We want a folding camera drone with four rotors, for hikers and travellers who film themselves and won't carry a camera bag. It has to weigh under 250 g ready to fly, battery included, because that keeps it in the lightest regulatory class (C0). Folded, it must fit a jacket pocket or small pouch: at most 160 x 110 x 70 mm, propellers included. People should be able to fold and unfold it by hand, without tools or loose pieces.

The picture sells it. We want 4K video that stays steady and level while the aircraft banks up to 25°, and that doesn't show yaw twitches of up to 15°. The camera should look from 30° above the horizon to straight down. Video goes live to the phone and onto a standard microSD card (11 x 15 x 1 mm). Flight time is 32 minutes in calm air on one charge, and at full throttle it should lift at least twice its own weight, so that it can fight a gust. The battery must come out by hand, so people can carry a spare, and charge from an ordinary 5 V USB-C plug. It's for dry weather; we won't promise rain.

Plan on 30,000 a year. The aircraft with one battery should leave the factory for under 80 dollars; the remote is a separate project. Propellers and arms will get broken, so a user must be able to change a propeller, and a repair shop an arm, without scrapping the body. How you make it and who supplies it is up to you.

**Design reasoning**

**250 grams and 32 minutes**

Mass and flight time pull against each other, so I start there. Two lithium polymer pouch cells of 3.8 V and 2,000 mAh hold 2 x 3.8 x 2 = 15.2 Wh and weigh 64 g. Spread over 32 minutes, that allows a mean draw of 28.5 W for everything. I put them in series. At 7.6 V the mean current is 3.75 A and full throttle takes 18 A; a single 3.8 V level would need 36 A for the same power, too much for a 25 A battery connector.

At 247 g each rotor carries 0.61 N in hover. Large, slow rotors need the least power, so I take the largest that fit around the body: 141 mm across, with about 6 mm between the front and rear discs in plan. Each has a bought 1503 outrunner of 2,400 rpm per volt, driven directly. That winding gives 4 mN·m per ampere, so the 5 A limit gives 20 mN·m, and I reckon on 1.6 N of thrust there. The controllers hold all four motors to 18 A together, because the cells are good for 20 A. Full lift is then about 4 x 1.6 x 18/20 = 5.8 N, against a weight of 2.4 N.

**Folding four arms past each other**

The front arms swing 102° rearward and the rear arms 115° forward, all on upright pins. Folded, they overlap for most of the body's length. With all hinges at one level, the two arms on each side would cross about halfway and collide. So I stack them. The rear rotors turn 24 mm lower than the front ones, and the front arms close over them. The rear arms fold first.

A one-piece propeller loses too. Laid lengthwise on a folded front arm, it would reach 199 mm from the nose. Each blade therefore pivots on its own shoulder screw, 5 mm from the motor's axis. Spin pulls the blades straight, and in the pocket they lie side by side along the body.

Nothing may come loose in the hinge, so the lock is a spring detent. A compression spring presses an acetal cam with two teeth onto ramps in the floor of the arm's barrel. The notches lie 10° past the stops, so the cam never bottoms and keeps pressing the arm home. The spring pushes with about 16 N, and the ramp rises 1.5 mm in 45°, or 1.9 mm per radian. That gives 31 mN·m before friction, against 20 mN·m of motor reaction. With friction I expect 60 to 90 mN·m, to be tested.

Thrust bends each front hinge with 1.6 N x 88.5 mm = 0.14 N·m. The pin takes that at the barrel's foot, and the hinge plate's spigot at its top. Plate, cam, pin, spring and shim are the same at all four corners, which saves tools.

**A level picture**

A two-axis mount would be lighter, but yaw twitches would stay in the picture. I use three small direct-drive motors: yaw ±20°, roll ±30°, pitch 38° up and 105° down. Looking 30° up takes 37° of pitch when a 25° bank and a 15° yaw twitch coincide, so a stop at 35° would fall 2° short. Each axis ends on moulded stops, where it also finds its zero at start-up.

The gimbal hangs on four hollow silicone balls, estimated at 0.28 N/mm each. With about 21 g on them it bounces at √(1,120/0.021)/2π = 37 Hz, and by estimate it rocks at up to 51 Hz, both below the rotors' 97 Hz in hover. Balls this soft could let go in a hard landing, so two wings of the damper plate float 1.4 mm above hangers on the fixed mount, which catch them. Mount, damper plate and yaw arm are glass-filled nylon for stiffness.

**The battery in the middle**

Side by side, the cells would be 64 mm wide instead of 32, and the folded width would grow from 97 to about 129 mm. I stack them, with a foam pad between that leaves room for swelling. Their centre lies 9 mm behind the midpoint of the rotors, to balance the camera in the nose.

The pack slides in from the rear through a moulded tunnel, and two sprung side buttons latch it. Foam at its flange presses it back on its hooks, so it doesn't rattle. The USB-C socket, power button and charge lights sit in the pack's tail, whose board is to carry the charger, so that a spare charges by itself.

**Shells, arms and the 80 dollars**

Carbon tubes would make stiff arms, but they need cutting and bonding on every aircraft, and the front legs, which hold the aerials, would still have to be plastic. At 30,000 a year, even a 15,000-dollar mould adds only 50 cents. So shells, arms, covers and pack are injection-moulded PC-ABS, mostly 1.0 to 1.25 mm thick. That asks for draft on the walls, and a 3° lean where the mould's halves shut on each other. The arms are open channels with glued covers, so the wires can be laid in. Blades are moulded nylon.

The grilles and the heat plate are stamped aluminium, and one grille fits both cheeks. Pins and blade screws are cold-headed steel; foam pads are die-cut. Dry-weather use lets me leave the body open: air enters at the nose and leaves by slots in the shoulders and belly. Motors, camera module, satellite receiver, flow sensor, bearings, connectors and small screws are bought.

**Wires through a hinge**

Three motor leads run down each arm, with an aerial's coax beside them in the front ones. They are glued only in the arm's notch. From there they wrap round the barrel and slide into a free loop inside the body, 11 to 16 mm per fold by my estimate. The gimbal's flat cables hang in slack bows. The sockets for camera, aerials and flow sensor sit over the belly hatch.

Assembly starts with the frame: pins from below, then shims, finished arms, cams, springs, plates and clips. The battery bay follows with its boards already on, then the gimbal, nose, top shell, belly cover and blades. A blade comes off with one screw. The spare arm includes its motor and leads; changing it means taking off the top shell, unsoldering three leads and undoing two screws and a clip. A front arm also needs its aerial unplugged through the belly. A rear arm takes more work: one of its hinge screws lies under the battery bay, which has to come out first, and the flight board on its roof holds the other motors' leads too.

**Against the brief**

- Under 250 g: to be tested. The rating is 247 g, but my tally with leads, glue and board components comes to 249.1 g. That leaves 0.9 g for a memory card and the scatter of cells and mouldings, so weight must first come out of the shells or the 4.9 g satellite module. Each aircraft has to be weighed. C0 also caps level speed at 19 m/s and height at 120 m, which the firmware must hold.
- Folded 160 x 110 x 70 mm: met, about 142 x 97 x 60 mm over legs and blades.
- Folding by hand without loose pieces: met; even 90 mN·m takes only 90/81.2 = 1.1 N at a rear motor, and every hinge piece is held.
- 32 minutes: missed by calculation, and the real draw is still to be tested. The energy count gives 32 minutes only by emptying the pack; a landing reserve comes off that. A tenth in reserve leaves 28.8 minutes, and a tenth more cell would add 6.4 g to the 249.1 g: would you accept a flight that is shorter by the reserve?
- Twice its weight: 2.4 times by calculation, to be tested. The flight board bears 18 A only in bursts and overheats if held there in still air. So a thermistor sits between the motors' bridges, and from 85 °C there, which ordinary chips still bear, the controllers lower the 18 A limit; how long full lift then lasts has to be tested.
- Camera angles: met in hover and in a bank, with 38° up, 105° down, 30° of roll and 20° of yaw. In fast flight each degree that the nose drops costs one of pitch. While the camera looks 30° up, the controllers therefore hold the speed down: the nose drops by at most 7° in straight flight, and not at all in a 25° bank. Where a headwind needs more tilt, holding against it comes first, and the camera no longer reaches 30° above the horizon: with the nose 25° down it would need 55°, where the nose covers the top of the picture. With the nose more than 15° up, as in hard braking, it can't look straight down either. May these views give way, or must the pitch range grow? That stays open. When a twitch coincides with a bank, or with the nose 7° down, the nose may show in one upper corner; that has to be checked with the chosen lens. Steadiness is to be tested.
- 4K, live video and microSD: missed as yet. Camera, aerials and card socket have their places, but the pin-outs of video processor and radio are assumed, so the video board can't be made. They must be redrawn from the chosen chips' data sheets.
- Removable pack: met, with 3.5 to 5 N on each button. 5 V USB-C: not shown; two cells in series need a step-up charger on the pack board, which isn't in the model yet. Folded, the front motor pods lie only about 0.2 mm from the latch buttons, so the arms must be open to take the pack out. Whether hinge play lets them touch the buttons is to be tested; if so, the front arms' folded stop must hold them further out.
- Dry weather: met; the vents are open to rain.
- Replaceable propellers and arms: met, though an arm needs soldering, and a rear one the removal of the battery bay.
- 30,000 a year: at a minute a shot, each blade mould runs 4 x 30,000/60 = 2,000 hours, so the moulded, stamped and headed pieces suit it.
- 80 dollars: not costed. Moulded arms, shared hinge pieces and the common grille serve it, but quotes and assembly hours have to be added up before release.

There is no separate stop button. The pack's switch cuts the motors, but its button sits between the rear rotors, whose discs are only 46 mm apart, and no hand should go there while they turn. So the firmware also stops them on a command from the remote, whose own project must give it a key.

The model has no landing reserve, step-up charger or final pin-outs yet: it still has the 2,000 mAh cells and the assumed pin-outs.

design.py (build123d, millimetres) builds the pieces and their assembly, and ends with product, the parts list, where each made piece names the folder of its shop programs. Its other words: bodies: what moves as one, the first standing still; joins: how the copies of a body hold; joints: a tree, each at 0 in the pose drawn; stops: copies that meet at the end of a range; followers: pushed along until they touch; springs: their two ends; cables: drawn only; order: each copy with the way it comes from, and how far; show: about six seconds of the product at work; yearly: how many are made in a year; spec: the ratings, loads, sizes and flows of such a product; drives: what moves each axis; tools: tool points with their payload; balances: it walks, flies, swims or balances. Part 1 of 4:

FILE: design.py
"""Folding camera quadcopter, 247 g. The nose is at y = 0 and points to -y; +x is the drone's left side."""

import math
from types import SimpleNamespace

from build123d import *


# ---------------------------------------------------------------- mouldings and screws
WALL, HULL_WALL = 1.0, 1.2
FRAME_WALL, STERN_WALL = 1.15, 1.25  # the stern carries the rear hinges
DRAFT, LEAST_DRAFT, SHUT_OFF = 1.0, 0.6, 3.0  # the last where the mould's steel shuts on steel
CORNER, RIB, RIB_ROOT = 0.5, 1.3, 0.4  # inside radius between walls; a rib's thickness, and the radius at its foot
GAP = 0.15  # seams between covers
BOSS, PILOT, CLEAR, HEAD_ROOM, WELL = 3.8, 1.4, 2.0, 3.7, 5.6  # for 1.7 mm thread-forming screws
SMALL_PILOT, SMALL_CLEAR = 1.1, 1.6  # for those of 1.4 mm

# ---------------------------------------------------------------- hull
# y, height of the crown, then x and z of: spine edge, inner shoulder, outer shoulder, top of the flank
HULL = [
    (-1, 49.8, 13.0, 49.8, 16.5, 52.3, 26.0, 53.0, 28.0, 50.0),
    (3, 52.3, 13.8, 52.2, 18.3, 54.3, 27.5, 54.4, 29.6, 51.0),
    (7, 53.6, 14.5, 53.4, 20.3, 55.7, 29.0, 55.8, 31.2, 51.8),
    (12, 54.7, 15.0, 54.4, 22.3, 57.0, 29.6, 57.2, 31.9, 52.3),
    (19, 55.8, 15.2, 55.4, 23.0, 58.0, 29.8, 58.0, 32.0, 52.4),
    (30, 57.3, 15.5, 56.8, 22.8, 58.6, 29.0, 58.0, 31.2, 52.2),
    (44, 58.7, 15.9, 58.2, 22.0, 58.6, 27.2, 56.9, 29.4, 51.6),
    (64, 59.6, 16.0, 58.9, 20.5, 57.4, 24.2, 54.7, 26.3, 50.4),
    (88, 59.4, 15.3, 58.2, 18.5, 55.4, 21.2, 52.7, 23.7, 49.6),
    (104, 58.9, 14.7, 57.6, 17.6, 54.8, 20.4, 52.1, 23.25, 49.5),
    (122, 58.1, 14.3, 56.9, 17.3, 54.2, 20.2, 51.6, 23.05, 49.2),
    (128, 57.4, 13.6, 56.0, 16.6, 53.4, 19.5, 50.8, 22.5, 48.4),
    (132, 55.7, 12.5, 54.6, 15.3, 52.2, 18.1, 49.7, 21.0, 47.4),
    (135, 52.2, 10.6, 51.4, 13.0, 49.7, 15.3, 47.9, 17.6, 46.0),
    (137, 49.0, 7.5, 48.5, 9.3, 47.3, 11.0, 46.1, 12.8, 44.7),
]
# Underside of the nose. y, foot of the flank z, then x and z of: outer cheek, inner cheek, lip
CHEEK = [
    (-1, 46.0, 26.0, 44.0, 21.5, 42.6, 13.0, 46.9),
    (3, 45.2, 28.0, 42.9, 22.0, 41.1, 12.9, 46.4),
    (7, 44.5, 29.5, 42.0, 22.0, 40.1, 12.8, 46.2),
    (12, 43.6, 29.8, 40.3, 21.6, 39.3, 12.6, 46.0),
    (21, 43.0, 29.8, 39.2, 21.0, 38.6, 12.4, 45.7),
]
SKIRT_DRAFT = 0.8
NOSE_FRONT = [(0, 0.9), (12.6, 1.7), (15.7, 0)]  # plan of the lip; the cheek's face runs on from the last point
FACE_ANGLE = 27  # the cheeks' faces are swept back by this
NOSE_SEAM = [(0, 5.7, 0), (16, 6.6, 2), (31.7, 18.9, 0), (60, 18.9, 0)]
NOSE_REAR, LIP_REAR, LIP_SEAM_Z, CHEEK_SEAM_Z = 18.9, 8, 48.7, 46.6
GRILLE = [(16.4, 48.3, 1), (17.5, 46.0, 1), (23.4, 43.4, 1.5), (30.3, 45.4, 0.8), (29.2, 53.3, 0.8), (18.0, 51.4, 1)]  # x, z
GRILLE_SEAT, GRILLE_T, GRILLE_LEDGE = 1.2, 0.3, 0.6
MESH_PITCH, MESH_HOLE = 1.5, 1.0
SEAM_Z, SKIRT_Z, SKIRT_TOP_Y, SKIRT_FOOT_Y = 47.3, 19.2, 88, 92
TAIL_SEAM_Y, SILL_Z = 122, 24.5
SILL_SETBACK, SILL_GROOVE = 1.3, (5, 0.35)  # room for the mould's leaning shut-off; width and depth of the way for the battery cap's gate mark
GILL_Y, GILL_PITCH, GILLS, GILL_LENGTH, GILL_DEPTH, GILL_SKEW = 95.5, 10.6, 3, 8.5, 2.0, 3.2
GILL_X = (17.2, 20.9)
# Bulge over the rear hinges: height, then its half plan
SADDLE = [
    (18.0, [(21.5, 92, 0), (32.1, 116, 2), (32.2, 127, 2), (24, 131.2, 2), (11, 133.4, 3), (0, 133.6, 0)]),
    (22.0, [(21.2, 93, 0), (31.2, 116, 2), (31.3, 126.5, 2), (23.6, 130.8, 2), (11, 133.1, 3), (0, 133.3, 0)]),
    (27.0, [(19.6, 96, 0), (24.7, 116, 2), (24.7, 125.4, 2), (20.3, 130, 2), (10.3, 132.3, 3), (0, 132.6, 0)]),
    (32.5, [(18.4, 99, 0), (22.6, 116, 2), (22.6, 124, 2), (18.6, 128.6, 2), (9.5, 131, 3), (0, 131.3, 0)]),
]
FRONT_POST, REAR_POST = (25.5, 24.3), (13, 128.3)  # shell screws
POST_Z, MOUNT_Z = 46.6, 47.8

# ---------------------------------------------------------------- middle frame
BELLY_Z, WAIST_Z = 6.4, 21
# y, half width of the belly, half width at the waist, then x and z of the keel's top and of the ledge's edge, half width at the seam
FRAME = [
    (19, 18.2, 20.2, 22.5, 38.5, 31.4, 39.2, 32.0),
    (30, 18.0, 20.0, 22.3, 37.2, 30.8, 37.5, 31.3),
    (44, 17.7, 19.7, 22.0, 36.4, 29.0, 37.0, 29.5),
    (64, 17.5, 19.5, 21.6, 35.8, 26.0, 37.2, 26.4),
    (82, 17.5, 19.5, 21.4, 35.5, 23.9, 37.6, 24.3),
]
STERN = [
    (86, 19.5, 23.5, 23.75, 35.5, 23.8, 37.6, 23.95),
    (100, 20.0, 23.4, 23.65, 35.5, 23.7, 37.6, 23.85),
    (124, 19.5, 23.2, 23.45, 35.5, 23.5, 37.6, 23.65),
    (130.8, 18.0, 22.8, 23.05, 35.5, 23.1, 37.6, 23.25),
    (133.2, 9.0, 11.5, 11.75, 35.5, 11.8, 37.6, 11.95),
]
CHIN = [(50.7, BELLY_Z), (35, 30), (32.5, 36.2), (18, 37.7)]  # y, z of the flank's front edge
LUG = [(17, 102.3, 0), (30.4, 112, 2), (30.6, 127.5, 1), (17, 127.5, 0), (12, 126, 0), (12, 104, 0)]  # under the rear hinge
FRONT_SLOT = [(60, 29.5, 0), (22, 29.5, 0), (20.9, 50.2, 0), (27.6, 62, 0), (60, 62, 0)]
REAR_SLOT = [(60, 104, 0), (17.6, 105, 0), (17.6, 127.6, 0), (60, 127.6, 0)]
DECK_Y, DECK_T = (36.5, 51), 1.4
BELLY_HATCH = (12.5, 56, 107)  # half width, from, to: all sockets that are plugged in the airframe lie over it
BELLY_SCREWS = [(14.8, 60), (6, 112)]
FOOT = (9.5, 121)
SENSOR_Y = 100
CARD_SLOT = (7.2, 18.2, 20.9)  # half width, from, to: for a microSD card, 11 x 1

# ---------------------------------------------------------------- folding hinges, all four alike inside
BARREL_D, BARREL_H, BARREL_BORE, BARREL_FLOOR, SHIM_T = 10.4, 8.0, 8.1, 2.5, 0.2
FLANGE_D, FLANGE_Z = 13.2, (3.5, 5.9)
PIN_D, PIN_SEAT, PIN_END, PIN_HEAD = 2.5, -2.8, 12.9, (4.4, 0.7)  # head and clip take the spring's push off the plate's bosses
CLIP, CLIP_Z = (1.9, 4.5, 0.5), 11.5  # E-clip DIN 6799: groove, outside, thickness; its seat on the plate
# Each notch lies OVERRUN degrees past its stop, five times the play of the cam's keys, so the cam stays on the ramp and presses the arm home.
# It pulls the arm home over the last 30 degrees, and holds 0.06 to 0.09 N m, three times a motor's full torque and more.
CAM_D, CAM_T, TOOTH, TOOTH_TIP, RAMP, OVERRUN = 7.8, 1.2, 1.5, 4, 45, 10
CAM_Z = BARREL_FLOOR + TOOTH * OVERRUN / RAMP
CAM_FLAT = 0.5  # sinks the gate's mark, clear of the barrel
KEY_W, KEY_TOP, KEY_PLAY, SPIGOT_Z = 3.0, 8.8, 0.1, 5.4  # the keys at the cam's rim enter the plate's spigot before the spring bears
PLATE_Z, PLATE_T, PLATE_EAR, PLATE_TURN, SPRING_TOP = 8.1, 1.4, (-8, 5.5), -25, 10.2
SPRING_D, SPRING_WIRE, SPRING_COILS, SPRING_FITTED, SPRING_FREE = 5.5, 0.7, 3.5, round(SPRING_TOP - CAM_Z - CAM_T, 3), 8.8
STOP_R, STOP_HALF_ANGLE = (5.35, 7.0), 20  # the plate's stop, for the folded arm
BUTTRESS_H, BUTTRESS_DEPTH = 3.0, 2.6  # the frame's stop, for the open arm
LEAD_GUIDE = (107.4, 2.4, 11.2)  # y, width and floor of the notch through which a rear arm's leads slide

# ---------------------------------------------------------------- arms; beam rows: x, middle y, width, top z
ARM_WALL, COVER_T = 1.1, 1.05
POD_D, POD_BORE, POD_DEPTH, SEAT_T = 19.0, 16.7, 3.2, 1.2
MOTOR_SCREW_WELL = 3.9  # counterbore for an M1.6 pan head, to DIN 974
FRONT = SimpleNamespace(
    pivot=(24, 40.5, 39.0), reach=88.5, heading=-18.8, fold=102, pod=(-2.8, 6.7), flange=-35, wire_side=1, buttress=(6, 10.2),
    beam=[(1, -0.3, 9.0, 7.6), (8, -2.6, 8.4, 7.8), (16, -4.8, 7.4, 8.0), (30, -3.8, 7.0, 8.3), (55, -2.0, 6.8, 8.2), (73, -0.8, 6.6, 7.6), (78.5, -0.5, 8.2, 6.9), (83, -0.1, 13.5, 6.4)],
    rim=[(-12, 0.6, 0), (72, 0.6, 3), (79, -2.8, 3), (112, -2.8, 0)],
)
REAR = SimpleNamespace(
    pivot=(24.5, 115.5, 9.6), reach=81.2, heading=32, fold=-115, pod=(2.5, 11.9), flange=90, wire_side=-1, buttress=(5.6, 10.2),
    beam=[(1, 0.2, 9.0, 7.6), (7, 1.5, 8.4, 8.6), (14, 2.8, 7.4, 9.3), (28, 2.4, 7.0, 10.4), (50, 1.4, 6.8, 11.1), (66, 0.6, 6.6, 11.5), (71.2, 0.3, 8.2, 11.6), (75.7, 0, 13.5, 11.6)],
    rim=[(-12, 0.15, 0), (66, 2.5, 3), (105, 2.5, 0)],
)
LEG_IN, LEG_OUT, LEG_W, LEG_TOP = 5.6, 11.8, 9.8, 4.4  # from the motor's axis; width; top, above the barrel's foot
LEG_ROUND = (1.5, 1.0)  # corners of the foot and of the top
HERRINGBONE_PITCH, HERRINGBONES = 1.7, 21
SPUR_W, SPUR_H = (8.5, 4.5), 6.5
COVER_END, COVER_PEG, COVER_SEATS = 5.8, (7.6, 3.0), (24, 42, 60)

# ---------------------------------------------------------------- rotors
BELL_D, BELL_Z, MOTOR_H, MOTOR_SCREWS, SHAFT_D = 18.0, 3.45, 10.7, 9.0, 2.0
BELL_TOP, BELL_RELIEF = 2.2, 0.35  # its thickness, and the counterbore over each blade screw's thread
STATOR_D, STACK, SLOTS, MAGNETS = 15.0, (4.4, 7.4), 9, 12  # size 1503
HUB_SPACING, HUB_D, HUB_H, HUB_WEB, BLADE_PLAY = 10.0, 6.0, 5.0, 2.85, 0.075
SHOULDER_D, BLADE_SCREW_HEAD = 2.6, (4.0, 1.3)
BLADE_SCREW_THREAD, BLADE_SCREW_SOCKET = (1.6, 0.35, 2.2), (1.5, 1.0)  # M1.6: diameter, pitch, length; hexagon socket
# along the blade, leading edge, trailing edge, pitch in degrees, thickness, height: it rises so that it clears the bell wherever it swings
BLADE = [(1.2, 2.5, -2.5, 14, 2.0, 3.1), (5, 3.4, -3.7, 20, 1.6, 3.4), (12, 5.9, -7.4, 23, 1.4, 3.9), (20, 6.9, -9.7, 23, 1.3, 3.7), (29, 6.8, -10.5, 21, 1.25, 3.4),
         (41, 6.1, -9.9, 17, 1.2, 3.2), (54, 5.0, -7.8, 13, 1.1, 3.1), (61, 4.2, -5.8, 11, 1.05, 3.1), (63.5, 3.8, -3.4, 10, 1.0, 3.1), (65.5, 3.2, 0.2, 10, 0.95, 3.1)]
BLADE_SWING = 93  # until a blade lies against its neighbour
BLADE_Z, BLADE_EDGE, CAMBER = BLADE[0][-1], 0.3, 0.035  # its height at the hub; the trailing edge's land
ROTOR_ANGLES = (54, 123, -34, 55)  # front left, front right, rear left, rear right

# ---------------------------------------------------------------- gimbal, from where roll and pitch cross
CAMERA = (0, 16, 24)
YAW_Y, YAW_Z, ROLL_Y = 8, 14.8, 13.3  # the rotors' faces
# Each axis ends on moulded stops, by which it finds its zero at the start; the camera looks up by the first pitch angle, and down by the second
YAW_STOP, ROLL_STOP, PITCH_STOPS = 20, 30, (-38, 105)
YAW_CUP, YAW_CUP_H, YAW_CUP_HALF_ANGLE = (6.6, 7.6), 2.5, 110  # the yaw arm's rim round its rotor
ARM_HALF, ARM_WEB, ARM_FLANGE, ARM_KNEE = 5.8, 1.8, 1.5, 7.2  # its channel, which rings at about 240 Hz under the camera
PITCH_LUG, PITCH_PEG = (9.17, -6.2), 11.6  # y and z of the yoke's stop; the reach of the camera's
GIMBAL_MOTOR_D, GIMBAL_MOTOR_H, GIMBAL_BASE_D, GIMBAL_SCREWS, GIMBAL_EAR = 12.6, 6.0, 13.4, 8.0, (2.9, 7.9)  # the ear, where the leads leave: width, reach
GIMBAL_TORQUE = 0.002  # N m: the 55 ohm winding draws 1 W at most from the pack, so there is no peak above the rating
STUB_D, STUB_FLAT, STUB_L = 3.6, 1.3, 1.2  # the rotor's keyed stub
DRUM_D, YOKE_IN, YOKE_OUT, YOKE_BACK, YOKE_BAR, YOKE_TAIL, SIDE_CAP_T = 16.4, 11.9, 17.6, 16.2, 12.0, 5.6, 1.2
CAMERA_HALF = 11.4
# y, half width, half height, corner
SNOUT = [(0, 10.6, 8.7, 3), (-4.5, 10.3, 8.3, 3), (-10, 9.3, 6.6, 2.5)]
CAMERA_BACK = [(0, 10.6, 8.7, 3), (4.5, 10.3, 8.0, 3), (8.6, 9.0, 6.0, 2.5)]
BEZEL, BEZEL_T, LENS_D, WINDOW_D = (18.2, 12.6), 1.0, 5.6, 7.0
IDLER = (5, 8, 2)  # ball bearing MR85
DAMPERS = [(11, 14), (7.5, 33.5)]
# Hollow balls of 30 Shore A, 0.28 N/mm each: the gimbal bounces on them at 37 Hz and rocks at 14 to 51 Hz, well under the rotors' 97 Hz
DAMPER_D, DAMPER_NECK, DAMPER_HEAD, DAMPER_H, DAMPER_WALL = 7.6, 3.4, 4.6, 4.2, 0.5
# Two wings of the damper plate float over two hangers of the mount, which catch the gimbal in a landing before its flat cables go taut or its dampers pull out
WING_X, WING_W, WING_Z, DAMPER_TRAVEL = 15, 4.6, (43.4, 44.9), 1.4
HANGER_X, HANGER_W, HANGER_T = (12.6, 16.2), (5.4, 8.4), 1.3  # the ledge's tip and root; the width at the ledge and at the mount
HANGER_Z = WING_Z[0] - DAMPER_TRAVEL
MOUNT_SCREW, GIMBAL_BOARD_SCREW, GIMBAL_BOARD_Z = (7, 41.2), (10, 24), 50.6
COMPASS = (-17.8, 23.5)

# ---------------------------------------------------------------- battery and its bay
BAY_FRONT, BAY_REAR, BAY_HALF, BAY_Z, TUNNEL_DRAFT = 54, 121.2, 19.1, (25.4, 48.9), 0.6
TUNNEL = (17.95, 26.4, 47.9)  # half width, floor and roof at the mouth
BAY_TAB, BAY_EAR, EAR_BOSS, LATTICE_X, APRON_Z = (6, 48.3), (20.5, 97), 3.5, 10.5, 7.7
BAY_WINDOWS = ((57.5, 73), (76, 94), (100, 107.5))
BAY_CHAMFER, BAY_RELIEFS = 2.6, ((56.5, 94), (100, 123))  # the bay keeps its full section only at the front wall and between the ears
PACK_PLAY, CASE_WALL, CASE_NOSE = 0.3, 0.9, (2.5, 1.5)  # the nose's taper, along and across, steers the pack in
RUNNER_PLAY, RUNNER_W, RUNNER_X, RUNNER_Z = 0.05, 1.9, (8.2, 13.3), 30.6  # the runners that centre the case: on its floor and roof; on its sides
BUFFER, BUFFER_Z = (16, 3, 2), 49.3  # foam that pushes the pack back against its hooks
CELL, CELL_TAB, CELL_PAD_T, THERMISTOR, THERMISTOR_X = (32, 56, 8.4), 2.5, 2.5, (3.6, 9, 0.5), 11.5
CELL_Y = 66.4  # the cells lie far aft, to balance the gimbal
LATCH_Y, LATCH_Z, LATCH_H, LATCH_X = (118.4, 130.6), 36.6, 7.4, (20.0, 24.7)
# Each button hangs as a flap from two trunnions, so its hook moves alike wherever it is pressed: 1.3 and more, with 3.5 to 5 N
LATCH_PIVOT, LATCH_SWING, LATCH_ARM_Y, TRUNNION_D, LATCH_PLAY = (LATCH_X[0], 45.5), 8, 127.6, 1.8, 0.05
CATCH_Y, CATCH_X, HOOK, HOOK_Z, LATCH_SPRING_Y = 115, 21.3, 0.7, (33.2, 36.2), 125.4
LATCH_SPRING_D, LATCH_SPRING_WIRE, LATCH_SPRING_COILS, LATCH_SPRING_FITTED, LATCH_SPRING_FREE = 3.2, 0.35, 5, 5.5, 8.1
PACK_BOARD_Y, PACK_BOARD_T, PACK_BOARD_FOOT, PACK_BOARD_SCREW, CAP_SCREW = 128.4, 1.0, 26.5, (10.8, 50.2), (19.3, 28.6)
USB_Z, LAMP_Z, LAMP_PITCH, POWER_Z, PLUG_Z = 31.5, 38.5, 3, 44, 53.2
LAMP_PIN, LAMP_HOLE = 1.2, 1.5  # the play takes up the scatter of both mouldings' pitch

# ---------------------------------------------------------------- boards
FLIGHT_BOARD, FLIGHT_Z, FLIGHT_T, FLIGHT_SCREWS = (14.5, 72.4, 120.5), 51, 1.0, [(0, 76), (LATTICE_X + 0.5, 117)]
BOARD_THERMISTOR, BOARD_THERMISTOR_AT = (1.6, 0.8, 0.8), (0, 96.3)  # between the motors' bridges
VIDEO_BOARD, VIDEO_Z, VIDEO_TAIL, VIDEO_SCREWS = (15, 56, 107), 20.3, (9, 131), [(LATTICE_X, 87), (LATTICE_X, 103)]
BOARD_T = 0.8
HEAT_PLATE, HEAT_Z, HEAT_T, HEAT_FIN, HEAT_SCREWS = (13.5, 63.8, 97), 17.5, 0.5, 8, [(LATTICE_X, 66.4), (0, 93)]
PROCESSOR_Y, PROCESSOR, CARD_Y = 73, (12, 1.2), 126
GPS_Y, GPS_SIZE, GPS_PAD = 62.5, 18, 1.0


# ================================================================ drawing aids
UP = (Align.CENTER, Align.CENTER, Align.MIN)


def tan(degrees):
    return math.tan(math.radians(degrees))


def polar(radius, degrees):
    return radius * math.cos(math.radians(degrees)), radius * math.sin(math.radians(degrees))


def pairs(*places):
    """The places and their mirror images across the centre line."""
    return [(side * x, *rest) for x, *rest in places for side in ((1, -1) if x else (1,))]


def whole(half):
    """A closed outline from the corners of its +x half."""
    return [*half, *((-x, *rest) for x, *rest in reversed(half) if x)]


def oblong(x0, x1, y0, y1, r=0):
    return [(x0, y0, r), (x1, y0, r), (x1, y1, r), (x0, y1, r)]


def row_at(rows, t):
    """The row at t, on smooth curves through the given rows that never overshoot them."""
    k = max(0, min(len(rows) - 2, sum(r[0] <= t for r in rows) - 1))
    h = rows[k + 1][0] - rows[k][0]
    s = (t - rows[k][0]) / h

    def slope(j, i):
        p, q = ((rows[b][i] - rows[b - 1][i]) / (rows[b][0] - rows[b - 1][0]) for b in (max(j, 1), min(j + 1, len(rows) - 1)))
        return 2 * p * q / (p + q) if p * q > 0 else 0

    return [(1 + 2 * s) * (1 - s) ** 2 * rows[k][i] + s * (1 - s) ** 2 * h * slope(k, i) + s * s * (3 - 2 * s) * rows[k + 1][i] + s * s * (s - 1) * h * slope(k + 1, i)
            for i in range(1, len(rows[0]))]


def steps(start, end, count):
    return [start + (end - start) * k / (count - 1) for k in range(count)]


def inset(corners, by):
    """The outline with each side moved inward."""
    points = [Vector(c[0], c[1]) for c in corners]
    way = math.copysign(1, sum(a.cross(b).Z for a, b in zip(points, points[1:] + points[:1])))
    moved = []
    for k, p in enumerate(points):
        a, b = (p - points[k - 1]).normalized(), (points[(k + 1) % len(points)] - p).normalized()
        q = p + Vector(-a.Y - b.Y, a.X + b.X) * (way * by / (1 + a.dot(b)))
        ease = corners[k][2] if len(corners[k]) > 2 else 0
        moved.append((q.X, q.Y, ease and max(ease - by * way * a.cross(b).Z / (1 + a.dot(b)), 0.25)))
    return moved


def outline(corners, axis="z", at=0.0, flowing=False):
    """A closed wire square to the axis. Corners are (u, v, ease): each is rounded from that far before it to that far after it."""
    place = {"x": lambda u, v: Vector(at, u, v), "y": lambda u, v: Vector(u, at, v), "z": lambda u, v: Vector(u, v, at)}[axis]
    points, ends, edges = [place(*c[:2]) for c in corners], [], []
    for k, p in enumerate(points):
        a, b = points[k - 1] - p, points[(k + 1) % len(points)] - p
        ease = corners[k][2] if len(corners[k]) > 2 else 0
        before, after = min(ease, 0.45 * a.length), min(ease, 0.45 * b.length)
        if not flowing:
            before = after = min(before, after)
        ends.append((p + a.normalized() * before, p, p + b.normalized() * after))
    for (start, p, end), (following, *_) in zip(ends, ends[1:] + ends[:1]):
        if (end - start).length > 1e-6:
            edges.append(Edge.make_bezier(start, p, end) if flowing else Edge.make_tangent_arc(start, p - start, end))
        edges.append(Edge.make_line(end, following))
    return Wire(edges)


def slab(corners, start, end, draft=0.0, axis="z"):
    """The outline drawn out along the axis, narrowing from start to end by the draft."""
    first = outline(corners, axis, start)
    if draft:
        return Solid.make_loft([first, outline(inset(corners, abs(end - start) * tan(draft)), axis, end)], ruled=True)
    return Solid.extrude(Face(first), Vector(*((end - start) * (axis == name) for name in "xyz")))


def block(x0, x1, y0, y1, z0, z1):
    return Solid.make_box(abs(x1 - x0), abs(y1 - y0), abs(z1 - z0), Plane((min(x0, x1), min(y0, y1), min(z0, z1))))


def post(place, d, start, end, draft=0.0, axis="z"):
    """A round boss or hole along the axis, of diameter d at start, narrowing by the draft."""
    u, v = place
    plane = Plane({"x": (start, u, v), "y": (u, start, v), "z": (u, v, start)}[axis], z_dir=[math.copysign(axis == name, end - start) for name in "xyz"])
    length = abs(end - start)
    return Solid.make_cone(d / 2, d / 2 - length * tan(draft), length, plane) if draft else Solid.make_cylinder(d / 2, length, plane)


def rounded_end(solid, axis, end, radius=CORNER):
    """The solid with the rim of its first (0) or last (-1) face along the axis rounded."""
    return solid.fillet(radius, solid.faces().sort_by(axis)[end].edges())


def boss(place, root, top, axis="z", d=BOSS):
    """A screw boss, of diameter d at its free end."""
    return post(place, d, top, root, -0.75, axis)


def rib(a, b, foot, top, thickness=RIB):
    """An upright rib between two places."""
    along = Vector(*b) - Vector(*a)
    return Plane((*a, 0), x_dir=along).location * slab(oblong(-0.3, along.length + 0.3, -thickness / 2, thickness / 2), foot, top, LEAST_DRAFT)


def cove(a, b, floor, thickness=RIB, radius=RIB_ROOT):
    """The round foot of a rib or wall between two places, sunk a little into it and into the floor."""
    along, half, z = Vector(*b) - Vector(*a), thickness / 2 - 0.03, floor - 0.02
    toe, knee = ([Vector(0, side * y, height) for side in (1, -1)] for y, height in ((half + radius, z), (half, z + radius)))
    arcs = [Edge.make_tangent_arc(start, (0, 0, -1), end) for start, end in zip(knee, toe)]
    return Plane((*a, 0), x_dir=along).location * Solid.extrude(Face(Wire([*arcs, Edge.make_line(*toe), Edge.make_line(*knee)])), (along.length, 0, 0))


def pilot(place, mouth, floor, axis="z", d=PILOT):
    """The cored hole for a thread-forming screw, with its lead-in."""
    return post(place, d, mouth, floor, LEAST_DRAFT, axis).fuse(post(place, d + 0.5, mouth, mouth + math.copysign(0.3, floor - mouth), 42, axis))


def sector(inner, outer, first, last, z0, z1, draft=0.0):
    corners = (inner, z0), (outer, z0), (outer - (z1 - z0) * tan(draft), z1), (inner, z1)
    return Solid.revolve(Face(Wire.make_polygon([(*polar(r, first), z) for r, z in corners])), last - first, Axis.Z)


def other_side(shape):
    return shape.mirror(Plane.YZ)


def both(*shapes):
    return [*shapes, *map(other_side, shapes)]


def cut(*shapes):
    add(list(shapes), mode=Mode.SUBTRACT)


def mirrored(part, about=Plane.YZ):
    with BuildPart() as twin:
        add(part)
        mirror(about=about, mode=Mode.REPLACE)
    return twin.part


# ================================================================ body
def hull_half(y):
    """Corners of the hull's +x half at y, from the top of the flank to the crown."""
    crown, x1, z1, x2, z2, x3, z3, x4, z4 = row_at(HULL, y)
    return [(x4, z4, 2.2), (x3, z3, 4), (x2, z2, 4), (x1, z1, 1.3), (0, crown, 9)]


def hull_section(y, foot):
    half = hull_half(y)
    return whole([(half[0][0] + (half[0][1] - foot) * tan(SKIRT_DRAFT), foot, 0), *half])


def nose_section(y):
    half = hull_half(y)
    foot, x1, z1, x2, z2, x3, z3 = row_at(CHEEK, y)
    return whole([(x3, z3, 2), (x2, z2, 2), (x1, z1, 3), (half[0][0] + 0.05, foot, 2), *half])


def skin(section, stations, wall=0.0, shift=0.0, ruled=False):
    """A loft along y; with a wall, the room inside it."""
    return Solid.make_loft([outline(inset(section(y), wall) if wall else section(y), "y", y + shift, flowing=True) for y in stations], ruled)


def face_y(x):
    return NOSE_FRONT[-1][1] + (x - NOSE_FRONT[-1][0]) * tan(FACE_ANGLE)


def before_nose(back=0.0, cheek_back=0.0, ease=0.0):
    """All that lies ahead of the lip and the cheeks' faces."""
    plan = [*((x, y + back, ease) for x, y in NOSE_FRONT[:-1]), (NOSE_FRONT[-1][0], NOSE_FRONT[-1][1] + cheek_back, ease), (40, face_y(40) + cheek_back), (40, -9)]
    return slab(whole(plan), 30, 70)


def before_seam(shift):
    return slab(whole([*((x, y + shift, r) for x, y, r in NOSE_SEAM), (NOSE_SEAM[-1][0], -40, 0)]), -10, 90)


def under_seam(shift):
    """All that lies below the seam between the top shell and the frame."""
    return slab([(-40, SEAM_Z + shift), (SKIRT_TOP_Y + shift, SEAM_Z + shift, 0.8), (SKIRT_FOOT_Y + shift, SKIRT_Z + shift, 1.5), (170, SKIRT_Z + shift), (170, -30), (-40, -30)], -70, 70, axis="x")


def tail_y(z):
    """The battery cap's seam leans for draft."""
    return TAIL_SEAM_Y + (LATCH_Z - z) * tan(DRAFT)


def sill_half():
    """Inside the rounded corner of the battery cap's foot."""
    return cap_section(TAIL_SEAM_Y)[0][0] - 3 * GAP


def cap_room(shift=0.0):
    half = sill_half()
    behind = slab([(tail_y(70) - shift, 70), (tail_y(SILL_Z) - shift, SILL_Z - shift), (150, SILL_Z - shift), (150, 70)], -40, 40, axis="x")
    return behind & slab(oblong(-half, half, 100, 160), SILL_Z - 1, 70, -DRAFT)


def shoulder_z(x, y):
    corners = hull_half(y)
    (x0, z0, _), (x1, z1, _) = next(pair for pair in zip(corners, corners[1:]) if pair[1][0] <= x)
    return z0 + (z1 - z0) * (x - x0) / (x1 - x0)


def gill(k, grow=0.0):
    """The k-th scoop in the left shoulder; grown, the pad behind it."""
    x0, x1 = GILL_X
    wires = []
    for f in (-grow / (x1 - x0), 1 + grow / (x1 - x0)):
        y = GILL_Y + k * GILL_PITCH + f * GILL_SKEW + 1.3 * grow
        front = y - GILL_LENGTH - 1.3 * grow
        z, z_front = (shoulder_z(x0, at) * (1 - f) + shoulder_z(x1, at) * f - 1.5 * grow for at in (y, front))
        wires.append(outline([(front, z_front + 0.25), (y, z - GILL_DEPTH), (y, z + 4), (front, z + 4)], "x", x0 + f * (x1 - x0)))
    return Solid.make_loft(wires, ruled=True)


def gill_slot(k):
    x0, x1 = GILL_X
    y = GILL_Y + k * GILL_PITCH
    return slab([(x0, y - 1), (x1, y + GILL_SKEW - 1), (x1, y + GILL_SKEW), (x0, y)], 46, 58)


def saddle(wall=0.0):
    return Solid.make_loft([outline(inset(whole(plan), wall) if wall else whole(plan), "z", z - 0.6 * wall, flowing=True) for z, plan in SADDLE], ruled=True)


def latch_window(play, y0=LATCH_Y[0]):
    """The button's lower edge dips as it swings in."""
    return oblong(y0 - play, LATCH_Y[1] + play, LATCH_Z - LATCH_H / 2 - 1.8 * play, LATCH_Z + LATCH_H / 2 + play, 1.2 + play)


def make_top_shell():
    stations = steps(3, TAIL_SEAM_Y + 0.6, 21)
    with BuildPart() as room:
        add(skin(lambda y: hull_section(y, 14), steps(2, TAIL_SEAM_Y + 1.5, 21), HULL_WALL))
        add(saddle(HULL_WALL))
        cut(block(-40, 40, tail_y(SILL_Z) + 0.1, 140, SILL_Z - STERN_WALL, 40))  # sill under the battery cap
        cut(*(boss(p, 60, MOUNT_Z + WALL) for p in pairs(FRONT_POST)), *(boss(p, SILL_Z, SKIRT_Z) for p in pairs(REAR_POST)))
        cut(*both(*(gill(k, WALL) for k in range(GILLS))))
        cut(*both(slab(oblong(CATCH_X, 25, CATCH_Y, CATCH_Y + 1.2), HOOK_Z[0] - 0.4, 53, -0.6)))  # catches for the battery latches
    with BuildPart() as shell:
        add(skin(lambda y: hull_section(y, 15), stations))
        add(saddle())
        cut(room.part)
        cut(before_seam(GAP), under_seam(0), cap_room())
        edge, (width, depth) = tail_y(SILL_Z), SILL_GROOVE
        cut(slab(oblong(GAP - sill_half(), sill_half() - GAP, edge - 0.5, edge + SILL_SETBACK), SILL_Z - 2, SILL_Z + 0.1))
        cut(slab(whole([(width / 2, SILL_Z - depth), (width / 2 + 2, SILL_Z + depth)]), edge, 140, axis="y"))
        cut(*both(*(gill(k) for k in range(GILLS))))
        cut(*both(*(gill_slot(k) for k in range(GILLS))))
        cut(*both(slab(latch_window(0.25), 21.5, 27, axis="x")))
        cut(block(-CARD_SLOT[0], CARD_SLOT[0], 131, 136, *CARD_SLOT[1:]))
        cut(*(pilot(p, MOUNT_Z + WALL, MOUNT_Z + 8.8) for p in pairs(FRONT_POST)), *(pilot(p, SKIRT_Z, SILL_Z - 0.8) for p in pairs(REAR_POST)))
    return shell.part


def frame_section(y, top=SEAM_Z + 0.5):
    belly, waist, x2, z2, x3, z3, seam = row_at(FRAME, y) if y <= FRAME[-1][0] else next(r[1:] for r in STERN if r[0] == y)
    return whole([(belly, BELLY_Z, 0.9), (waist, WAIST_Z, 2), (x2, z2, 0.8), (x3, z3, 3), (seam + (top - SEAM_Z) * tan(DRAFT), top, 0)])


def frame_body(wall=0.0, stern=None):
    """The frame's outside; with a wall, the room in it, open at the front and on top. The stern may have a wall of its own."""
    stern = stern or wall
    section = lambda y: frame_section(y, SEAM_Z + 0.5 + 3 * wall)
    shifts = [0.6 * wall, 0.6 * stern, 0, 0, -0.8 * stern, -stern]
    wires = lambda ys, moves: [outline(inset(section(y), wall if y < STERN[0][0] else stern) if wall else section(y), "y", y + move, flowing=True) for y, move in zip(ys, moves)]
    fore = Solid.make_loft(wires(steps(FRAME[0][0], FRAME[-1][0], 10), steps(-wall, shifts[0], 10)))
    aft = Solid.make_loft(wires([r[0] for r in (FRAME[-1], *STERN)], shifts), ruled=True)
    lean = slab([(STERN[-1][0] - stern - 0.9, 0), (STERN[-1][0] - stern - 0.1, WAIST_Z), (140, WAIST_Z), (140, 0)], -30, 30, axis="x")
    return fore.fuse(aft).cut(lean)


def hinge_place(arm):
    """The hinge plate's frame, at the foot of the left arm's barrel."""
    return Location(arm.pivot, (0, 0, PLATE_TURN))


def hinge_screws(arm):
    return [tuple((hinge_place(arm) * Pos(PLATE_EAR[0], side * PLATE_EAR[1])).position)[:2] for side in (1, -1)]


def before_chin(shift=0.0):
    return slab([(CHIN[0][0] + shift + 1.0, BELLY_Z - 1.5), *((y + shift, z + shift) for y, z in CHIN), (CHIN[-1][0], BELLY_Z - 1.5)], -40, 40, axis="x")


def arm_slots(shift=0.0, corner=CORNER):  # their sides lean for the shut-off
    slots = (slab(inset(plan, -shift), arm.pivot[2] - SHIM_T - shift, 60, -SHUT_OFF) for plan, arm in ((FRONT_SLOT, FRONT), (REAR_SLOT, REAR)))
    return both(*(rounded_end(slot, Axis.Z, 0, corner) for slot in slots))


def buttress(arm):
    """The left arm's open stop: its face follows the beam's side where the cover backs it."""
    way = -arm.wire_side
    rim = lambda x: arm.rim[0][1] + (arm.rim[1][1] - arm.rim[0][1]) * (x - arm.rim[0][0]) / (arm.rim[1][0] - arm.rim[0][0])
    face = [(x, middle + way * (width / 2 + (top - 4 - rim(x)) * tan(1.5) + 0.01)) for x in steps(*arm.buttress, 4) for middle, width, top in [row_at(arm.beam, x)]]
    (x0, y0), (x1, y1) = face[0], face[-1]
    plan = [*face, (x1 - 0.5, y1 + way * BUTTRESS_DEPTH), (x0 - 0.5, y0 + way * (BUTTRESS_DEPTH + 1.2))]
    return Location(arm.pivot, (0, 0, arm.heading)) * slab(plan, -SHIM_T - 1, BUTTRESS_H - SHIM_T - 0.1)


def make_middle_frame():
    deck, lug = FRONT.pivot[2] - SHIM_T, REAR.pivot[2] - SHIM_T
    post_z = SKIRT_Z - GAP
    front_bosses = [*((p, FRONT.pivot[2] + PLATE_Z) for p in pairs(*hinge_screws(FRONT))), *((p, MOUNT_Z) for p in pairs(MOUNT_SCREW, BAY_TAB))]
    rear_bosses = [*((p, REAR.pivot[2] + PLATE_Z) for p in pairs(*hinge_screws(REAR))), *((p, BAY_Z[0]) for p in pairs(BAY_EAR))]
    with BuildPart() as room:
        add(frame_body(FRAME_WALL, STERN_WALL))
        cut(slab([(DECK_Y[0], deck - DECK_T), (DECK_Y[1], deck - DECK_T - 0.25), (DECK_Y[1], deck), (DECK_Y[0], deck)], -25, 25, axis="x"))  # deck between the front hinges
        foot = [(21, 54.2), (19.2, DECK_Y[1] - 0.3), (20.1, DECK_Y[1] - 0.3)]  # of the wall behind the arm's slot
        cut(*both(slab([(20.5, 29), (34, 29), (34, 63), (24, 63), *foot], WAIST_Z + 4, deck, LEAST_DRAFT), post(FRONT.pivot[:2], BARREL_D + 0.8, deck - DECK_T + 0.1, deck)))
        fillet([e for e in room.edges() for x, y, z in [e.center()] if abs(x) > 19 and DECK_Y[0] + 5 < y < DECK_Y[1] - 5 and abs(z - deck + DECK_T) < 0.2], CORNER)  # under the deck
        cut(*both(slab([(19.1, 50), (29, 50), (29, 63), (26.1, 63)], deck - 0.2, SEAM_Z + 4, LEAST_DRAFT)))  # wall behind the arm's slot
        cut(*both(post(REAR.pivot[:2], BARREL_D + 0.8, BELLY_Z, lug)))
        cut(*(boss(p, 37, POST_Z, d=WELL) for p in pairs(FRONT_POST)), *(boss(p, BELLY_Z, post_z + 1, d=WELL) for p in pairs(REAR_POST)))
        cut(*(slab(oblong(x - 2.2, x + 2.2, y, 136), BELLY_Z, post_z + 1, LEAST_DRAFT) for x, y in pairs(REAR_POST)))  # webs from the rear wells to the stern
        cut(*(boss(p, BELLY_Z, BELLY_Z + 5.5) for p in pairs(*BELLY_SCREWS)))
    with BuildPart() as frame:
        add(frame_body())
        add(both(Solid.make_loft([outline(inset(LUG, by), "z", z, flowing=True) for by, z in ((2.2, BELLY_Z + 0.4), (0.1, lug - 1), (0, lug))], ruled=True)))
        cut(room.part)
        add(under_seam(-GAP), mode=Mode.INTERSECT)
        cut(before_chin(), *arm_slots())
        add(both(*(buttress(arm) & block(0, LUG[1][0], 0, LUG[3][1] - 0.2, z - 0.5, 60) for arm, z in ((FRONT, deck), (REAR, lug)))))
        add([post(p, WELL - 0.4, post_z - 0.5, SKIRT_Z) for p in pairs(REAR_POST)])  # seats for the top shell's bosses
        add([boss(p, deck - 0.5, top) for p, top in front_bosses])
        (x0, y0), (x1, y1) = MOUNT_SCREW, hinge_screws(FRONT)[1]
        add(slab(whole([(x0, y0 - 0.6), (x1, y1 - 0.6), (x1, y1 + 0.6), (x0, y0 + 0.6)]), deck - 0.5, deck + 6, LEAST_DRAFT))  # rib from hinge to hinge
        add([cove(*pairs(MOUNT_SCREW), deck, 1.2), *both(cove(MOUNT_SCREW, (x1, y1), deck, 1.15))])
        fore, aft = sorted(hinge_screws(REAR))
        ribs = ((0, fore[1]), fore), ((19, LUG[0][1]), fore), (fore, aft), (aft, REAR_POST)
        add(both(*(rib(a, b, BELLY_Z + 0.9, lug + 6.8) for a, b in ribs)))  # against the rotors' thrust
        floor, stern = BELLY_Z + STERN_WALL, STERN[-1][0] - STERN_WALL - 0.6
        add([cove(*pairs(fore), floor), *both(*(cove(a, b, floor) for a, b in ribs[1:]))])
        add(cove(*pairs((REAR_POST[0] - 2, stern + CORNER / 2)), floor, CORNER, CORNER))
        y, width, floor = LEAD_GUIDE
        cut(*both(slab([(y - width / 2, floor, 1), (y + width / 2, floor, 1), (y + width / 2 + 0.4, lug + 7), (y - width / 2 - 0.4, lug + 7)], 15.5, 19, axis="x")))
        ties = (FRONT_POST, (FRONT_POST[0] + 3.6, FRONT_SLOT[0][1]), deck), (aft, (REAR.pivot[0] + 1.5, REAR_SLOT[2][1] - 1.3), lug)
        add(both(*(rib(a, b, z - 0.6, z + BUTTRESS_H - 0.3, 1.6) for a, b, z in ties)))  # behind the buttresses
        add([post(p, PIN_HEAD[0] + 2.5, deck - 0.8, FRONT.pivot[2] + PIN_SEAT, DRAFT) for p in pairs(FRONT.pivot[:2])])
        cut(*(post(p, PIN_HEAD[0] + 0.3, FRONT.pivot[2] + PIN_SEAT, 30, -DRAFT) for p in pairs(FRONT.pivot[:2])))  # seats of the pins' heads
        add([boss(p, BELLY_Z, top, d=EAR_BOSS) & frame_body(WALL / 2) if top > SKIRT_Z else boss(p, BELLY_Z + 0.6, top) for p, top in rear_bosses])
        cut(block(-CARD_SLOT[0], CARD_SLOT[0], 131, 136, *CARD_SLOT[1:]))
        cut(slab(oblong(-BELLY_HATCH[0], BELLY_HATCH[0], *BELLY_HATCH[1:], 2), BELLY_Z - 1, BELLY_Z + 2))
        cut(*(pilot(p, top, top - 4.8) for p, top in front_bosses + rear_bosses), *(pilot(p, BELLY_Z, BELLY_Z + 4.5) for p in pairs(*BELLY_SCREWS)))
        for places, top in ((pairs(FRONT_POST), POST_Z), (pairs(REAR_POST), post_z)):  # wells for the shell screws
            cut(*(post(p, HEAD_ROOM, top - 1.3, top - 14, -0.6) for p in places), *(post(p, CLEAR, top - 2, top + 1) for p in places))
        for arm in (FRONT, REAR):  # bores for the hinge pins
            top, seat = arm.pivot[2] - SHIM_T, arm.pivot[2] + PIN_SEAT
            cut(*(post(p, PIN_D + 0.1, top, top - 4) for p in pairs(arm.pivot[:2])), *(post(p, PIN_D + 0.7, seat, seat + 0.35, 45) for p in pairs(arm.pivot[:2])))
    return frame.part


def grille_prism(shrink, front, back):
    """The left grille's outline, between two depths behind the cheek's face."""
    between = slab([(10, face_y(10) + front), (40, face_y(40) + front), (40, face_y(40) + back), (10, face_y(10) + back)], 30, 70)
    return slab(inset(GRILLE, shrink), -6, 20, axis="y") & between


def under_lip(shift=0.0):
    """The nose is open underneath, over the gimbal."""
    return slab(whole([(20 + shift, 30), (20 + shift, 49 + shift)]), LIP_REAR - shift, 30, -DRAFT, "y")

def make_nose_cap():
    x, y = FRONT_POST
    with BuildPart() as room:
        add(skin(nose_section, steps(1.5, 21, 9), WALL, 0.15))
        cut(before_nose(WALL + 0.2, GRILLE_SEAT + WALL + 0.15, WALL))
        fillet([e for e in room.edges(Select.NEW) if e.geom_type != GeomType.LINE], CORNER)  # where the front wall meets the skin
    with BuildPart() as cap:
        add(skin(nose_section, steps(-1, 20, 10)))
        cut(before_nose())
        cut(room.part)
        add(before_seam(0), mode=Mode.INTERSECT)
        cut(under_lip())
        cut(*both(grille_prism(0, -1, GRILLE_SEAT), grille_prism(GRILLE_LEDGE, 0, GRILLE_SEAT + WALL + 0.3)))
        plan = [(x - 3, face_y(x - 3) + GRILLE_SEAT + 0.05), (30.7, face_y(30.7) + GRILLE_SEAT + 0.05), (31.4, 13), (31.4, NOSE_REAR - 0.3), (30.4, NOSE_REAR - 0.3), (29, y + 2.6, 2), (x - 2.7, y + 2.6, 2)]
        side = [(0, POST_Z - 0.21), (y + 3, POST_Z + 0.05), (y + 3, MOUNT_Z - 0.06), (0, MOUNT_Z + 0.2)]
        add(both(slab(plan, POST_Z - 1, MOUNT_Z + 1) & slab(side, 20, 34, axis="x")))  # tabs under the shell screws
        cut(*(post(p, CLEAR, POST_Z - 1, MOUNT_Z + 1) for p in pairs(FRONT_POST)))
        lines = block(-GRILLE[1][0], GRILLE[1][0], -2, 3, LIP_SEAM_Z - 0.15, LIP_SEAM_Z + 0.15), *both(block(GRILLE[4][0], 33, 5, 10, CHEEK_SEAM_Z - 0.15, CHEEK_SEAM_Z + 0.15))
        cut(*(line & before_nose(0.2, 0.2) for line in lines))  # style lines from grille to grille, and on along the cheeks
        cut(*both(slab([(31.05, 7), (31.6, 11.5), (31.72, 20), (34, 20), (34, 7)], CHEEK_SEAM_Z - 0.15, CHEEK_SEAM_Z + 0.15)))
    return cap.part


def inside(corners, x, z):
    turns = [(b[0] - a[0]) * (z - a[1]) - (b[1] - a[1]) * (x - a[0]) for a, b in zip(corners, corners[1:] + corners[:1])]
    return min(turns) > 0 or max(turns) < 0


GRILLE_BLANK = inset([(x / math.cos(math.radians(FACE_ANGLE)), z, r) for x, z, r in GRILLE], 0.2)  # flat, as it lies on the cheek's face
MESH = [cell for j in range(8) for i in range(12)
        if inside(inset(GRILLE_BLANK, 0.5 + MESH_HOLE / 2), *(cell := (18.3 + (i + j % 2 / 2) * MESH_PITCH, 44.7 + j * MESH_PITCH * math.sin(math.radians(60)))))]


def make_grille():
    with BuildPart() as grille:
        with BuildSketch():
            add(Face(outline(GRILLE_BLANK)))
            with Locations(MESH):
                Circle(MESH_HOLE / 2, mode=Mode.SUBTRACT)
        extrude(amount=GRILLE_T)
    return grille.part


def make_belly_cover():
    half, front, rear = BELLY_HATCH
    under = BELLY_Z - WALL
    with BuildPart() as cover:
        x, y = BELLY_SCREWS[0]
        add(slab(whole([(x + 2.2, front - 2, 2.5), (x + 2.2, y + 3, 1), (half + 2, y + 5.5, 1), (half + 2, FOOT[1] + 5, 3)]), BELLY_Z, under, 10))
        add(slab(oblong(-half + 0.2, half - 0.2, front + 0.2, rear - 0.2, 1.8), BELLY_Z, BELLY_Z + 1.4))  # lip in the hatch
        cut(slab(oblong(-half + 1.1, half - 1.1, front + 1.1, rear - 1.1, 0.9), BELLY_Z, BELLY_Z + 2))
        add([slab(oblong(3 * k - 0.45, 3 * k + 0.45, front + 1, SENSOR_Y - 7), under, under - 1.2, 3) for k in range(-4, 5)])  # ribs
        with BuildSketch(Plane.XY.offset(under)):
            with Locations((0, (front + SENSOR_Y - 6) / 2)), GridLocations(3, 15.5, 6, 2):
                SlotOverall(13, 1.4, rotation=90)
            with Locations((-3.5, SENSOR_Y)):
                Circle(2.7)  # flow camera
            with Locations((4, SENSOR_Y)):
                RectangleRounded(3.2, 5.4, 0.6)  # ranger
            with Locations(pairs(*BELLY_SCREWS)):
                Circle(CLEAR / 2)
        extrude(amount=WALL, mode=Mode.SUBTRACT)
        add([post(p, 4.6, 0, under + 0.1, -10) for p in pairs(FOOT)])
        fillet(cover.edges().filter_by(GeomType.CIRCLE).group_by(Axis.Z)[0], 0.8)
        cut(*(post(p, 2.8, WALL, BELLY_Z, -10) for p in pairs(FOOT)))
    return cover.part


def tunnel(play, front, rear=BAY_REAR + 1):
    """The battery's way in, less the play all round."""
    half, floor, roof = TUNNEL
    return slab(inset(oblong(-half, half, floor, roof, 3.4), play + (BAY_REAR - rear) * tan(TUNNEL_DRAFT)), rear, front, TUNNEL_DRAFT, "y")


def bay_tunnel():
    return rounded_end(tunnel(0, BAY_FRONT - 1) - before_bay(WALL + 0.1), Axis.Y, 0)


def bay_mouth():
    """The tunnel's lead-in."""
    half, floor, roof = TUNNEL
    return slab(inset(oblong(-half, half, floor, roof, 3.4), -0.4), BAY_REAR, BAY_REAR - 1, 25, "y")


def before_bay(shift=0.0):
    """The apron leans for draft, and the front wall further: the mould's halves shut along its edges."""
    knee, top, y = BAY_Z[0] - 0.5, BAY_Z[1] + 1, BAY_FRONT + shift
    return slab([(y + knee * tan(LEAST_DRAFT), 0), (y, knee), (y - (top - knee) * tan(SHUT_OFF), top), (30, top), (30, 0)], -40, 40, axis="x")


def hook_room():
    """The notch in each side of the bay, into which a latch is pressed."""
    return slab(oblong(-22, 22, LATCH_Z - 4.3, LATCH_Z + 4.3), BAY_REAR + 1, CATCH_Y - 4.5, DRAFT, "y")


def air_window():
    """In the bay's front wall."""
    return slab(oblong(-14, 14, TUNNEL[1] + 4, TUNNEL[2] - 3, 2), BAY_FRONT + 3, BAY_FRONT - 2, 2, "y") - before_bay()


def bay_outside():
    """One wall round the tunnel's floor, roof and corners."""
    (floor, roof), x = BAY_Z, BAY_HALF - BAY_CHAMFER
    return slab(whole([(x, floor), (x + 7.5, floor + 7.5), (x + 7.5, roof - 7.5), (x, roof)]), BAY_REAR + 2, BAY_FRONT, TUNNEL_DRAFT, "y")


def bay_reliefs(shift=0.0):
    """Where floor and lower corners are cut back to one wall; the ends lean for the shut-off."""
    return [slab(oblong(-23, 23, front - shift, rear + shift), BAY_Z[0] - 0.5, BAY_Z[0] + 5, SHUT_OFF) for front, rear in BAY_RELIEFS]


def make_battery_bay():
    floor, roof = BAY_Z
    narrow = BAY_HALF - (BAY_REAR - BAY_FRONT) * tan(TUNNEL_DRAFT)
    video = [(p, VIDEO_Z + BOARD_T) for p in pairs(*VIDEO_SCREWS)] + [(p, HEAT_Z + HEAT_T) for p in pairs(*HEAT_SCREWS)]
    with BuildPart() as bay:
        add(slab(whole([(narrow, BAY_FRONT - 2), (BAY_HALF, BAY_REAR + 1)]), floor, roof, TUNNEL_DRAFT))
        add(slab(whole([(24, 0), (24, roof - 7.5), (BAY_HALF - BAY_CHAMFER, roof)]), 0, BAY_REAR, axis="y"), mode=Mode.INTERSECT)
        top = block(-23, 23, BAY_RELIEFS[0][0], BAY_REAR + 1, roof - 5, roof + 1) - slab(GPS_PAD_OUTLINE, roof + 1, roof - 5, -DRAFT).translate((0, GPS_Y, 0))  # the satellite pad's seat stays level
        cut(*(relief - bay_outside() for relief in (*bay_reliefs(), top)))
        apron = slab([(BAY_FRONT - 1, APRON_Z), (BAY_FRONT + 1.15, APRON_Z), (BAY_FRONT + 1.4, floor + 0.1), (BAY_FRONT - 1, floor + 0.1)], -20, 20, axis="x")
        add(apron & slab(whole([(16.3, APRON_Z), (narrow - 0.1, floor), (narrow - 0.1, floor + 1)]), 50, 60, axis="y"))  # apron behind the gimbal
        slots = [(x, 0.7 if x else 2) for x in steps(-13.5, 13.5, 7)]  # for air; the middle one passes the camera's plug
        cut(*(slab([(x - half - 0.2, APRON_Z - 1), (x + half + 0.2, APRON_Z - 1), (x + half, VIDEO_Z), (x - half, VIDEO_Z)], 50, 57, axis="y") for x, half in slots))
        cut(before_bay())
        add(slab(oblong(-BAY_TAB[0] - 3.5, BAY_TAB[0] + 3.5, BAY_TAB[1] - 2.6, BAY_FRONT + 0.5), MOUNT_Z, roof))
        roots = [e for e in bay.edges().filter_by(Axis.X) for _, y, z in [e.center()] if abs(y - BAY_FRONT) < 2 and min(abs(z - floor), abs(z - MOUNT_Z)) < 0.01]
        fillet(roots, CORNER)  # of the apron and the tab
        x, y = BAY_EAR
        add(both(slab([(17, y - 2.6), (x + 1.8, y - 2.6, 1), (x + 1.8, y + 2.6, 1), (17, y + 2.6)], floor, floor + 1.2)))
        add([boss(p, roof - WALL, FLIGHT_Z, d=3.4) for p in pairs(*FLIGHT_SCREWS)] + [boss(p, floor + WALL, z) for p, z in video])
        sockets = pairs(AERIAL_SOCKET, VIDEO_SOCKETS[2][:2])
        add([rib((x, BAY_FRONT + WALL), (x, y + 1), floor + WALL, VIDEO_Z + BOARD_T) for x, y in sockets])  # they back the video board where the aerials and the camera are plugged in
        add(slab(oblong(-BUFFER[0] / 2, BUFFER[0] / 2, BAY_REAR - 1.1, BAY_REAR), roof - 0.1, BUFFER_Z + BUFFER[1] / 2 - 0.2))  # lip for the pack's buffer
        cut(bay_tunnel(), bay_mouth(), hook_room(), air_window())
        with BuildSketch(Plane.XY.offset(floor - 0.5)):  # lattice floor
            with Locations((0, 88)), GridLocations(LATTICE_X - 0.5, 12.4, 2, 5):
                RectangleRounded(4.8, 10.8, 1)
            with Locations(pairs((11.5, 74), (11.5, 95), (11.5, 113))):
                RectangleRounded(5, 10.8, 1)
        extrude(amount=3, mode=Mode.SUBTRACT)
        with BuildSketch(Plane.XY.offset(roof + 0.5)) as windows:  # under the flight board and the satellite pad
            with Locations((0, 93)), GridLocations(0, 15.4, 1, 3):
                Rectangle(24.6, 13)
            with Locations(FLIGHT_SCREWS[0]):
                Rectangle(4.6, 18, mode=Mode.SUBTRACT)  # bridge under the front boss
            with Locations((0, GPS_Y)):
                Rectangle(10, 8)
            fillet(windows.vertices(), 1.5)
        extrude(amount=-3, mode=Mode.SUBTRACT)
        cut(*both(*(slab(oblong(14.4, 22, *span, 1), RUNNER_Z + RUNNER_W / 2, roof + 1, -DRAFT) for span in BAY_WINDOWS)))  # and in the sides
        cut(*(post(p, CLEAR, MOUNT_Z - 1, roof + 1) for p in pairs(BAY_TAB)), *(post(p, CLEAR, floor - 1, floor + 2) for p in pairs(BAY_EAR)))
        cut(*(pilot(p, FLIGHT_Z, roof - 2.5, d=SMALL_PILOT) for p in pairs(*FLIGHT_SCREWS)), *(pilot(p, z, min(z + 5.1, floor + 0.5)) for p, z in video))
    return bay.part


# ================================================================ arms and hinges; x runs from the pivot to the motor
def beam_section(arm, x, wall=0.0):
    middle, width, top = row_at(arm.beam, x)
    foot = -5 - wall
    half = [(width / 2 + (top - 4 - foot) * tan(1.5), foot, 0), (width / 2 - 2.6 * tan(1.5), top - 1.4, 0.7), (width / 2 - 1.5, top, 0.8)]
    corners = [(middle + y, z, r) for y, z, r in whole(half)]
    return inset(corners, wall) if wall else corners


def beam(arm, first, last, wall=0.0):
    stations = [first + (last - first) * (1 - math.cos(math.pi * (0.12 + 0.76 * t)) / math.cos(0.12 * math.pi)) / 2 for t in steps(0, 1, 19)]
    return Solid.make_loft([outline(beam_section(arm, x, wall), "x", x, flowing=True) for x in stations])


def under_rim(arm, lift=0.0, width=30):
    rim = [(x, z + lift, r) for x, z, r in arm.rim]
    return slab([*rim, (rim[-1][0], -60), (rim[0][0], -60)], -width, width, axis="y")


def seat_z(arm):
    return arm.pod[1] - POD_DEPTH


def motor_screws(arm):
    return [(arm.reach, side * MOTOR_SCREWS / 2) for side in (1, -1)]


def cover_peg(arm):
    return COVER_PEG[0], -arm.wire_side * COVER_PEG[1] + row_at(arm.beam, COVER_PEG[0])[0] * 0.45


def stop_angles(arm):
    """Where the hinge plate's stop stands, seen from the arm, at the two ends of the fold."""
    opened = 180 + PLATE_TURN - arm.heading
    return sorted((opened, opened - arm.fold))


def teeth(angle, z):
    """Two opposite teeth with helical flanks, which hang from z."""
    fan = lambda half: [polar(1, -half), polar(7, -half), polar(7, 0), polar(7, half), polar(1, half)]
    tooth = Solid.make_loft([outline(fan(TOOTH_TIP + RAMP * t), "z", z - TOOTH * (1 - t)) for t in steps(0, 1.1, 7)])
    return [tooth.rotate(Axis.Z, angle + turn) for turn in (0, 180)]


def cam_keys(foot, top, play=0.0):
    """The two keys at the cam's rim; with play, their slots."""
    half = KEY_W / 2 + play - (foot - CAM_Z - CAM_T) * tan(LEAST_DRAFT)
    return post((0, 0), CAM_D + 3 * play, foot, top, LEAST_DRAFT) & slab(oblong(-half, half, -5, 5), foot, top, LEAST_DRAFT)


def leg_plan(arm, wall=0.0, out=0.0, draft=0.0):
    a, b, half = arm.reach + LEG_IN + wall, arm.reach + LEG_OUT + out, LEG_W / 2 - wall
    mouth = half + (b - a - 2) * tan(draft)
    return [(a, -half + 2, 0.6), (a + 2, -half, 0.6), (b, -mouth, 0), (b, mouth, 0), (a + 2, half, 0.6), (a, half - 2, 0.6)]


def leg_end(arm, z, r):
    """The leg from the pod's rim to z, where its corners are round."""
    rim, way = arm.pod[0], math.copysign(1, z - arm.pod[0])
    half = LEG_W / 2 - abs(z - rim) * tan(0.6)
    face = slab(whole([(half + 0.05, z, r), (LEG_W / 2 + 0.3, rim - way, 0)]), arm.reach, arm.reach + LEG_OUT + 1, axis="x")
    return slab(leg_plan(arm), rim, z + way, 0.6) & face


def leg_channel(arm, out=6.0):
    """Its sides and floor open toward the leg's face, for the slide that forms them."""
    top, floor, face = arm.pod[1] + 1, ARM_WALL - arm.pivot[2], arm.reach + LEG_OUT
    side = [(x, floor + (face - x) * tan(LEAST_DRAFT)) for x in (arm.reach, face + out + 1)] + [(face + out + 1, top + 1), (arm.reach, top + 1)]
    channel = slab(leg_plan(arm, ARM_WALL, out, LEAST_DRAFT), top, floor - 1, 0.6) & slab(side, -LEG_W, LEG_W, axis="y")
    return rounded_end(channel, Axis.Z, 0)


def coax_notch(arm, grow=0.0):
    return slab(inset(oblong(arm.reach + LEG_IN - 1.2, arm.reach + LEG_OUT - 2, -1, 1), -grow), arm.pod[0] + 2 - grow, arm.pod[1] + 1, -SHUT_OFF)


def wire_notch(arm, grow=0.0):
    y = row_at(arm.beam, 8)[0]
    return slab(oblong(6.6 - grow, 9.6 + grow, *sorted((y + arm.wire_side * 2, y + arm.wire_side * 8))), FLANGE_Z[0] + grow, -1, -SHUT_OFF)


def neck(arm):
    """The sides of the passage from the channel into the pod."""
    y = row_at(arm.beam, arm.reach - 12)[0]
    return y - 2.25, y + 2.25
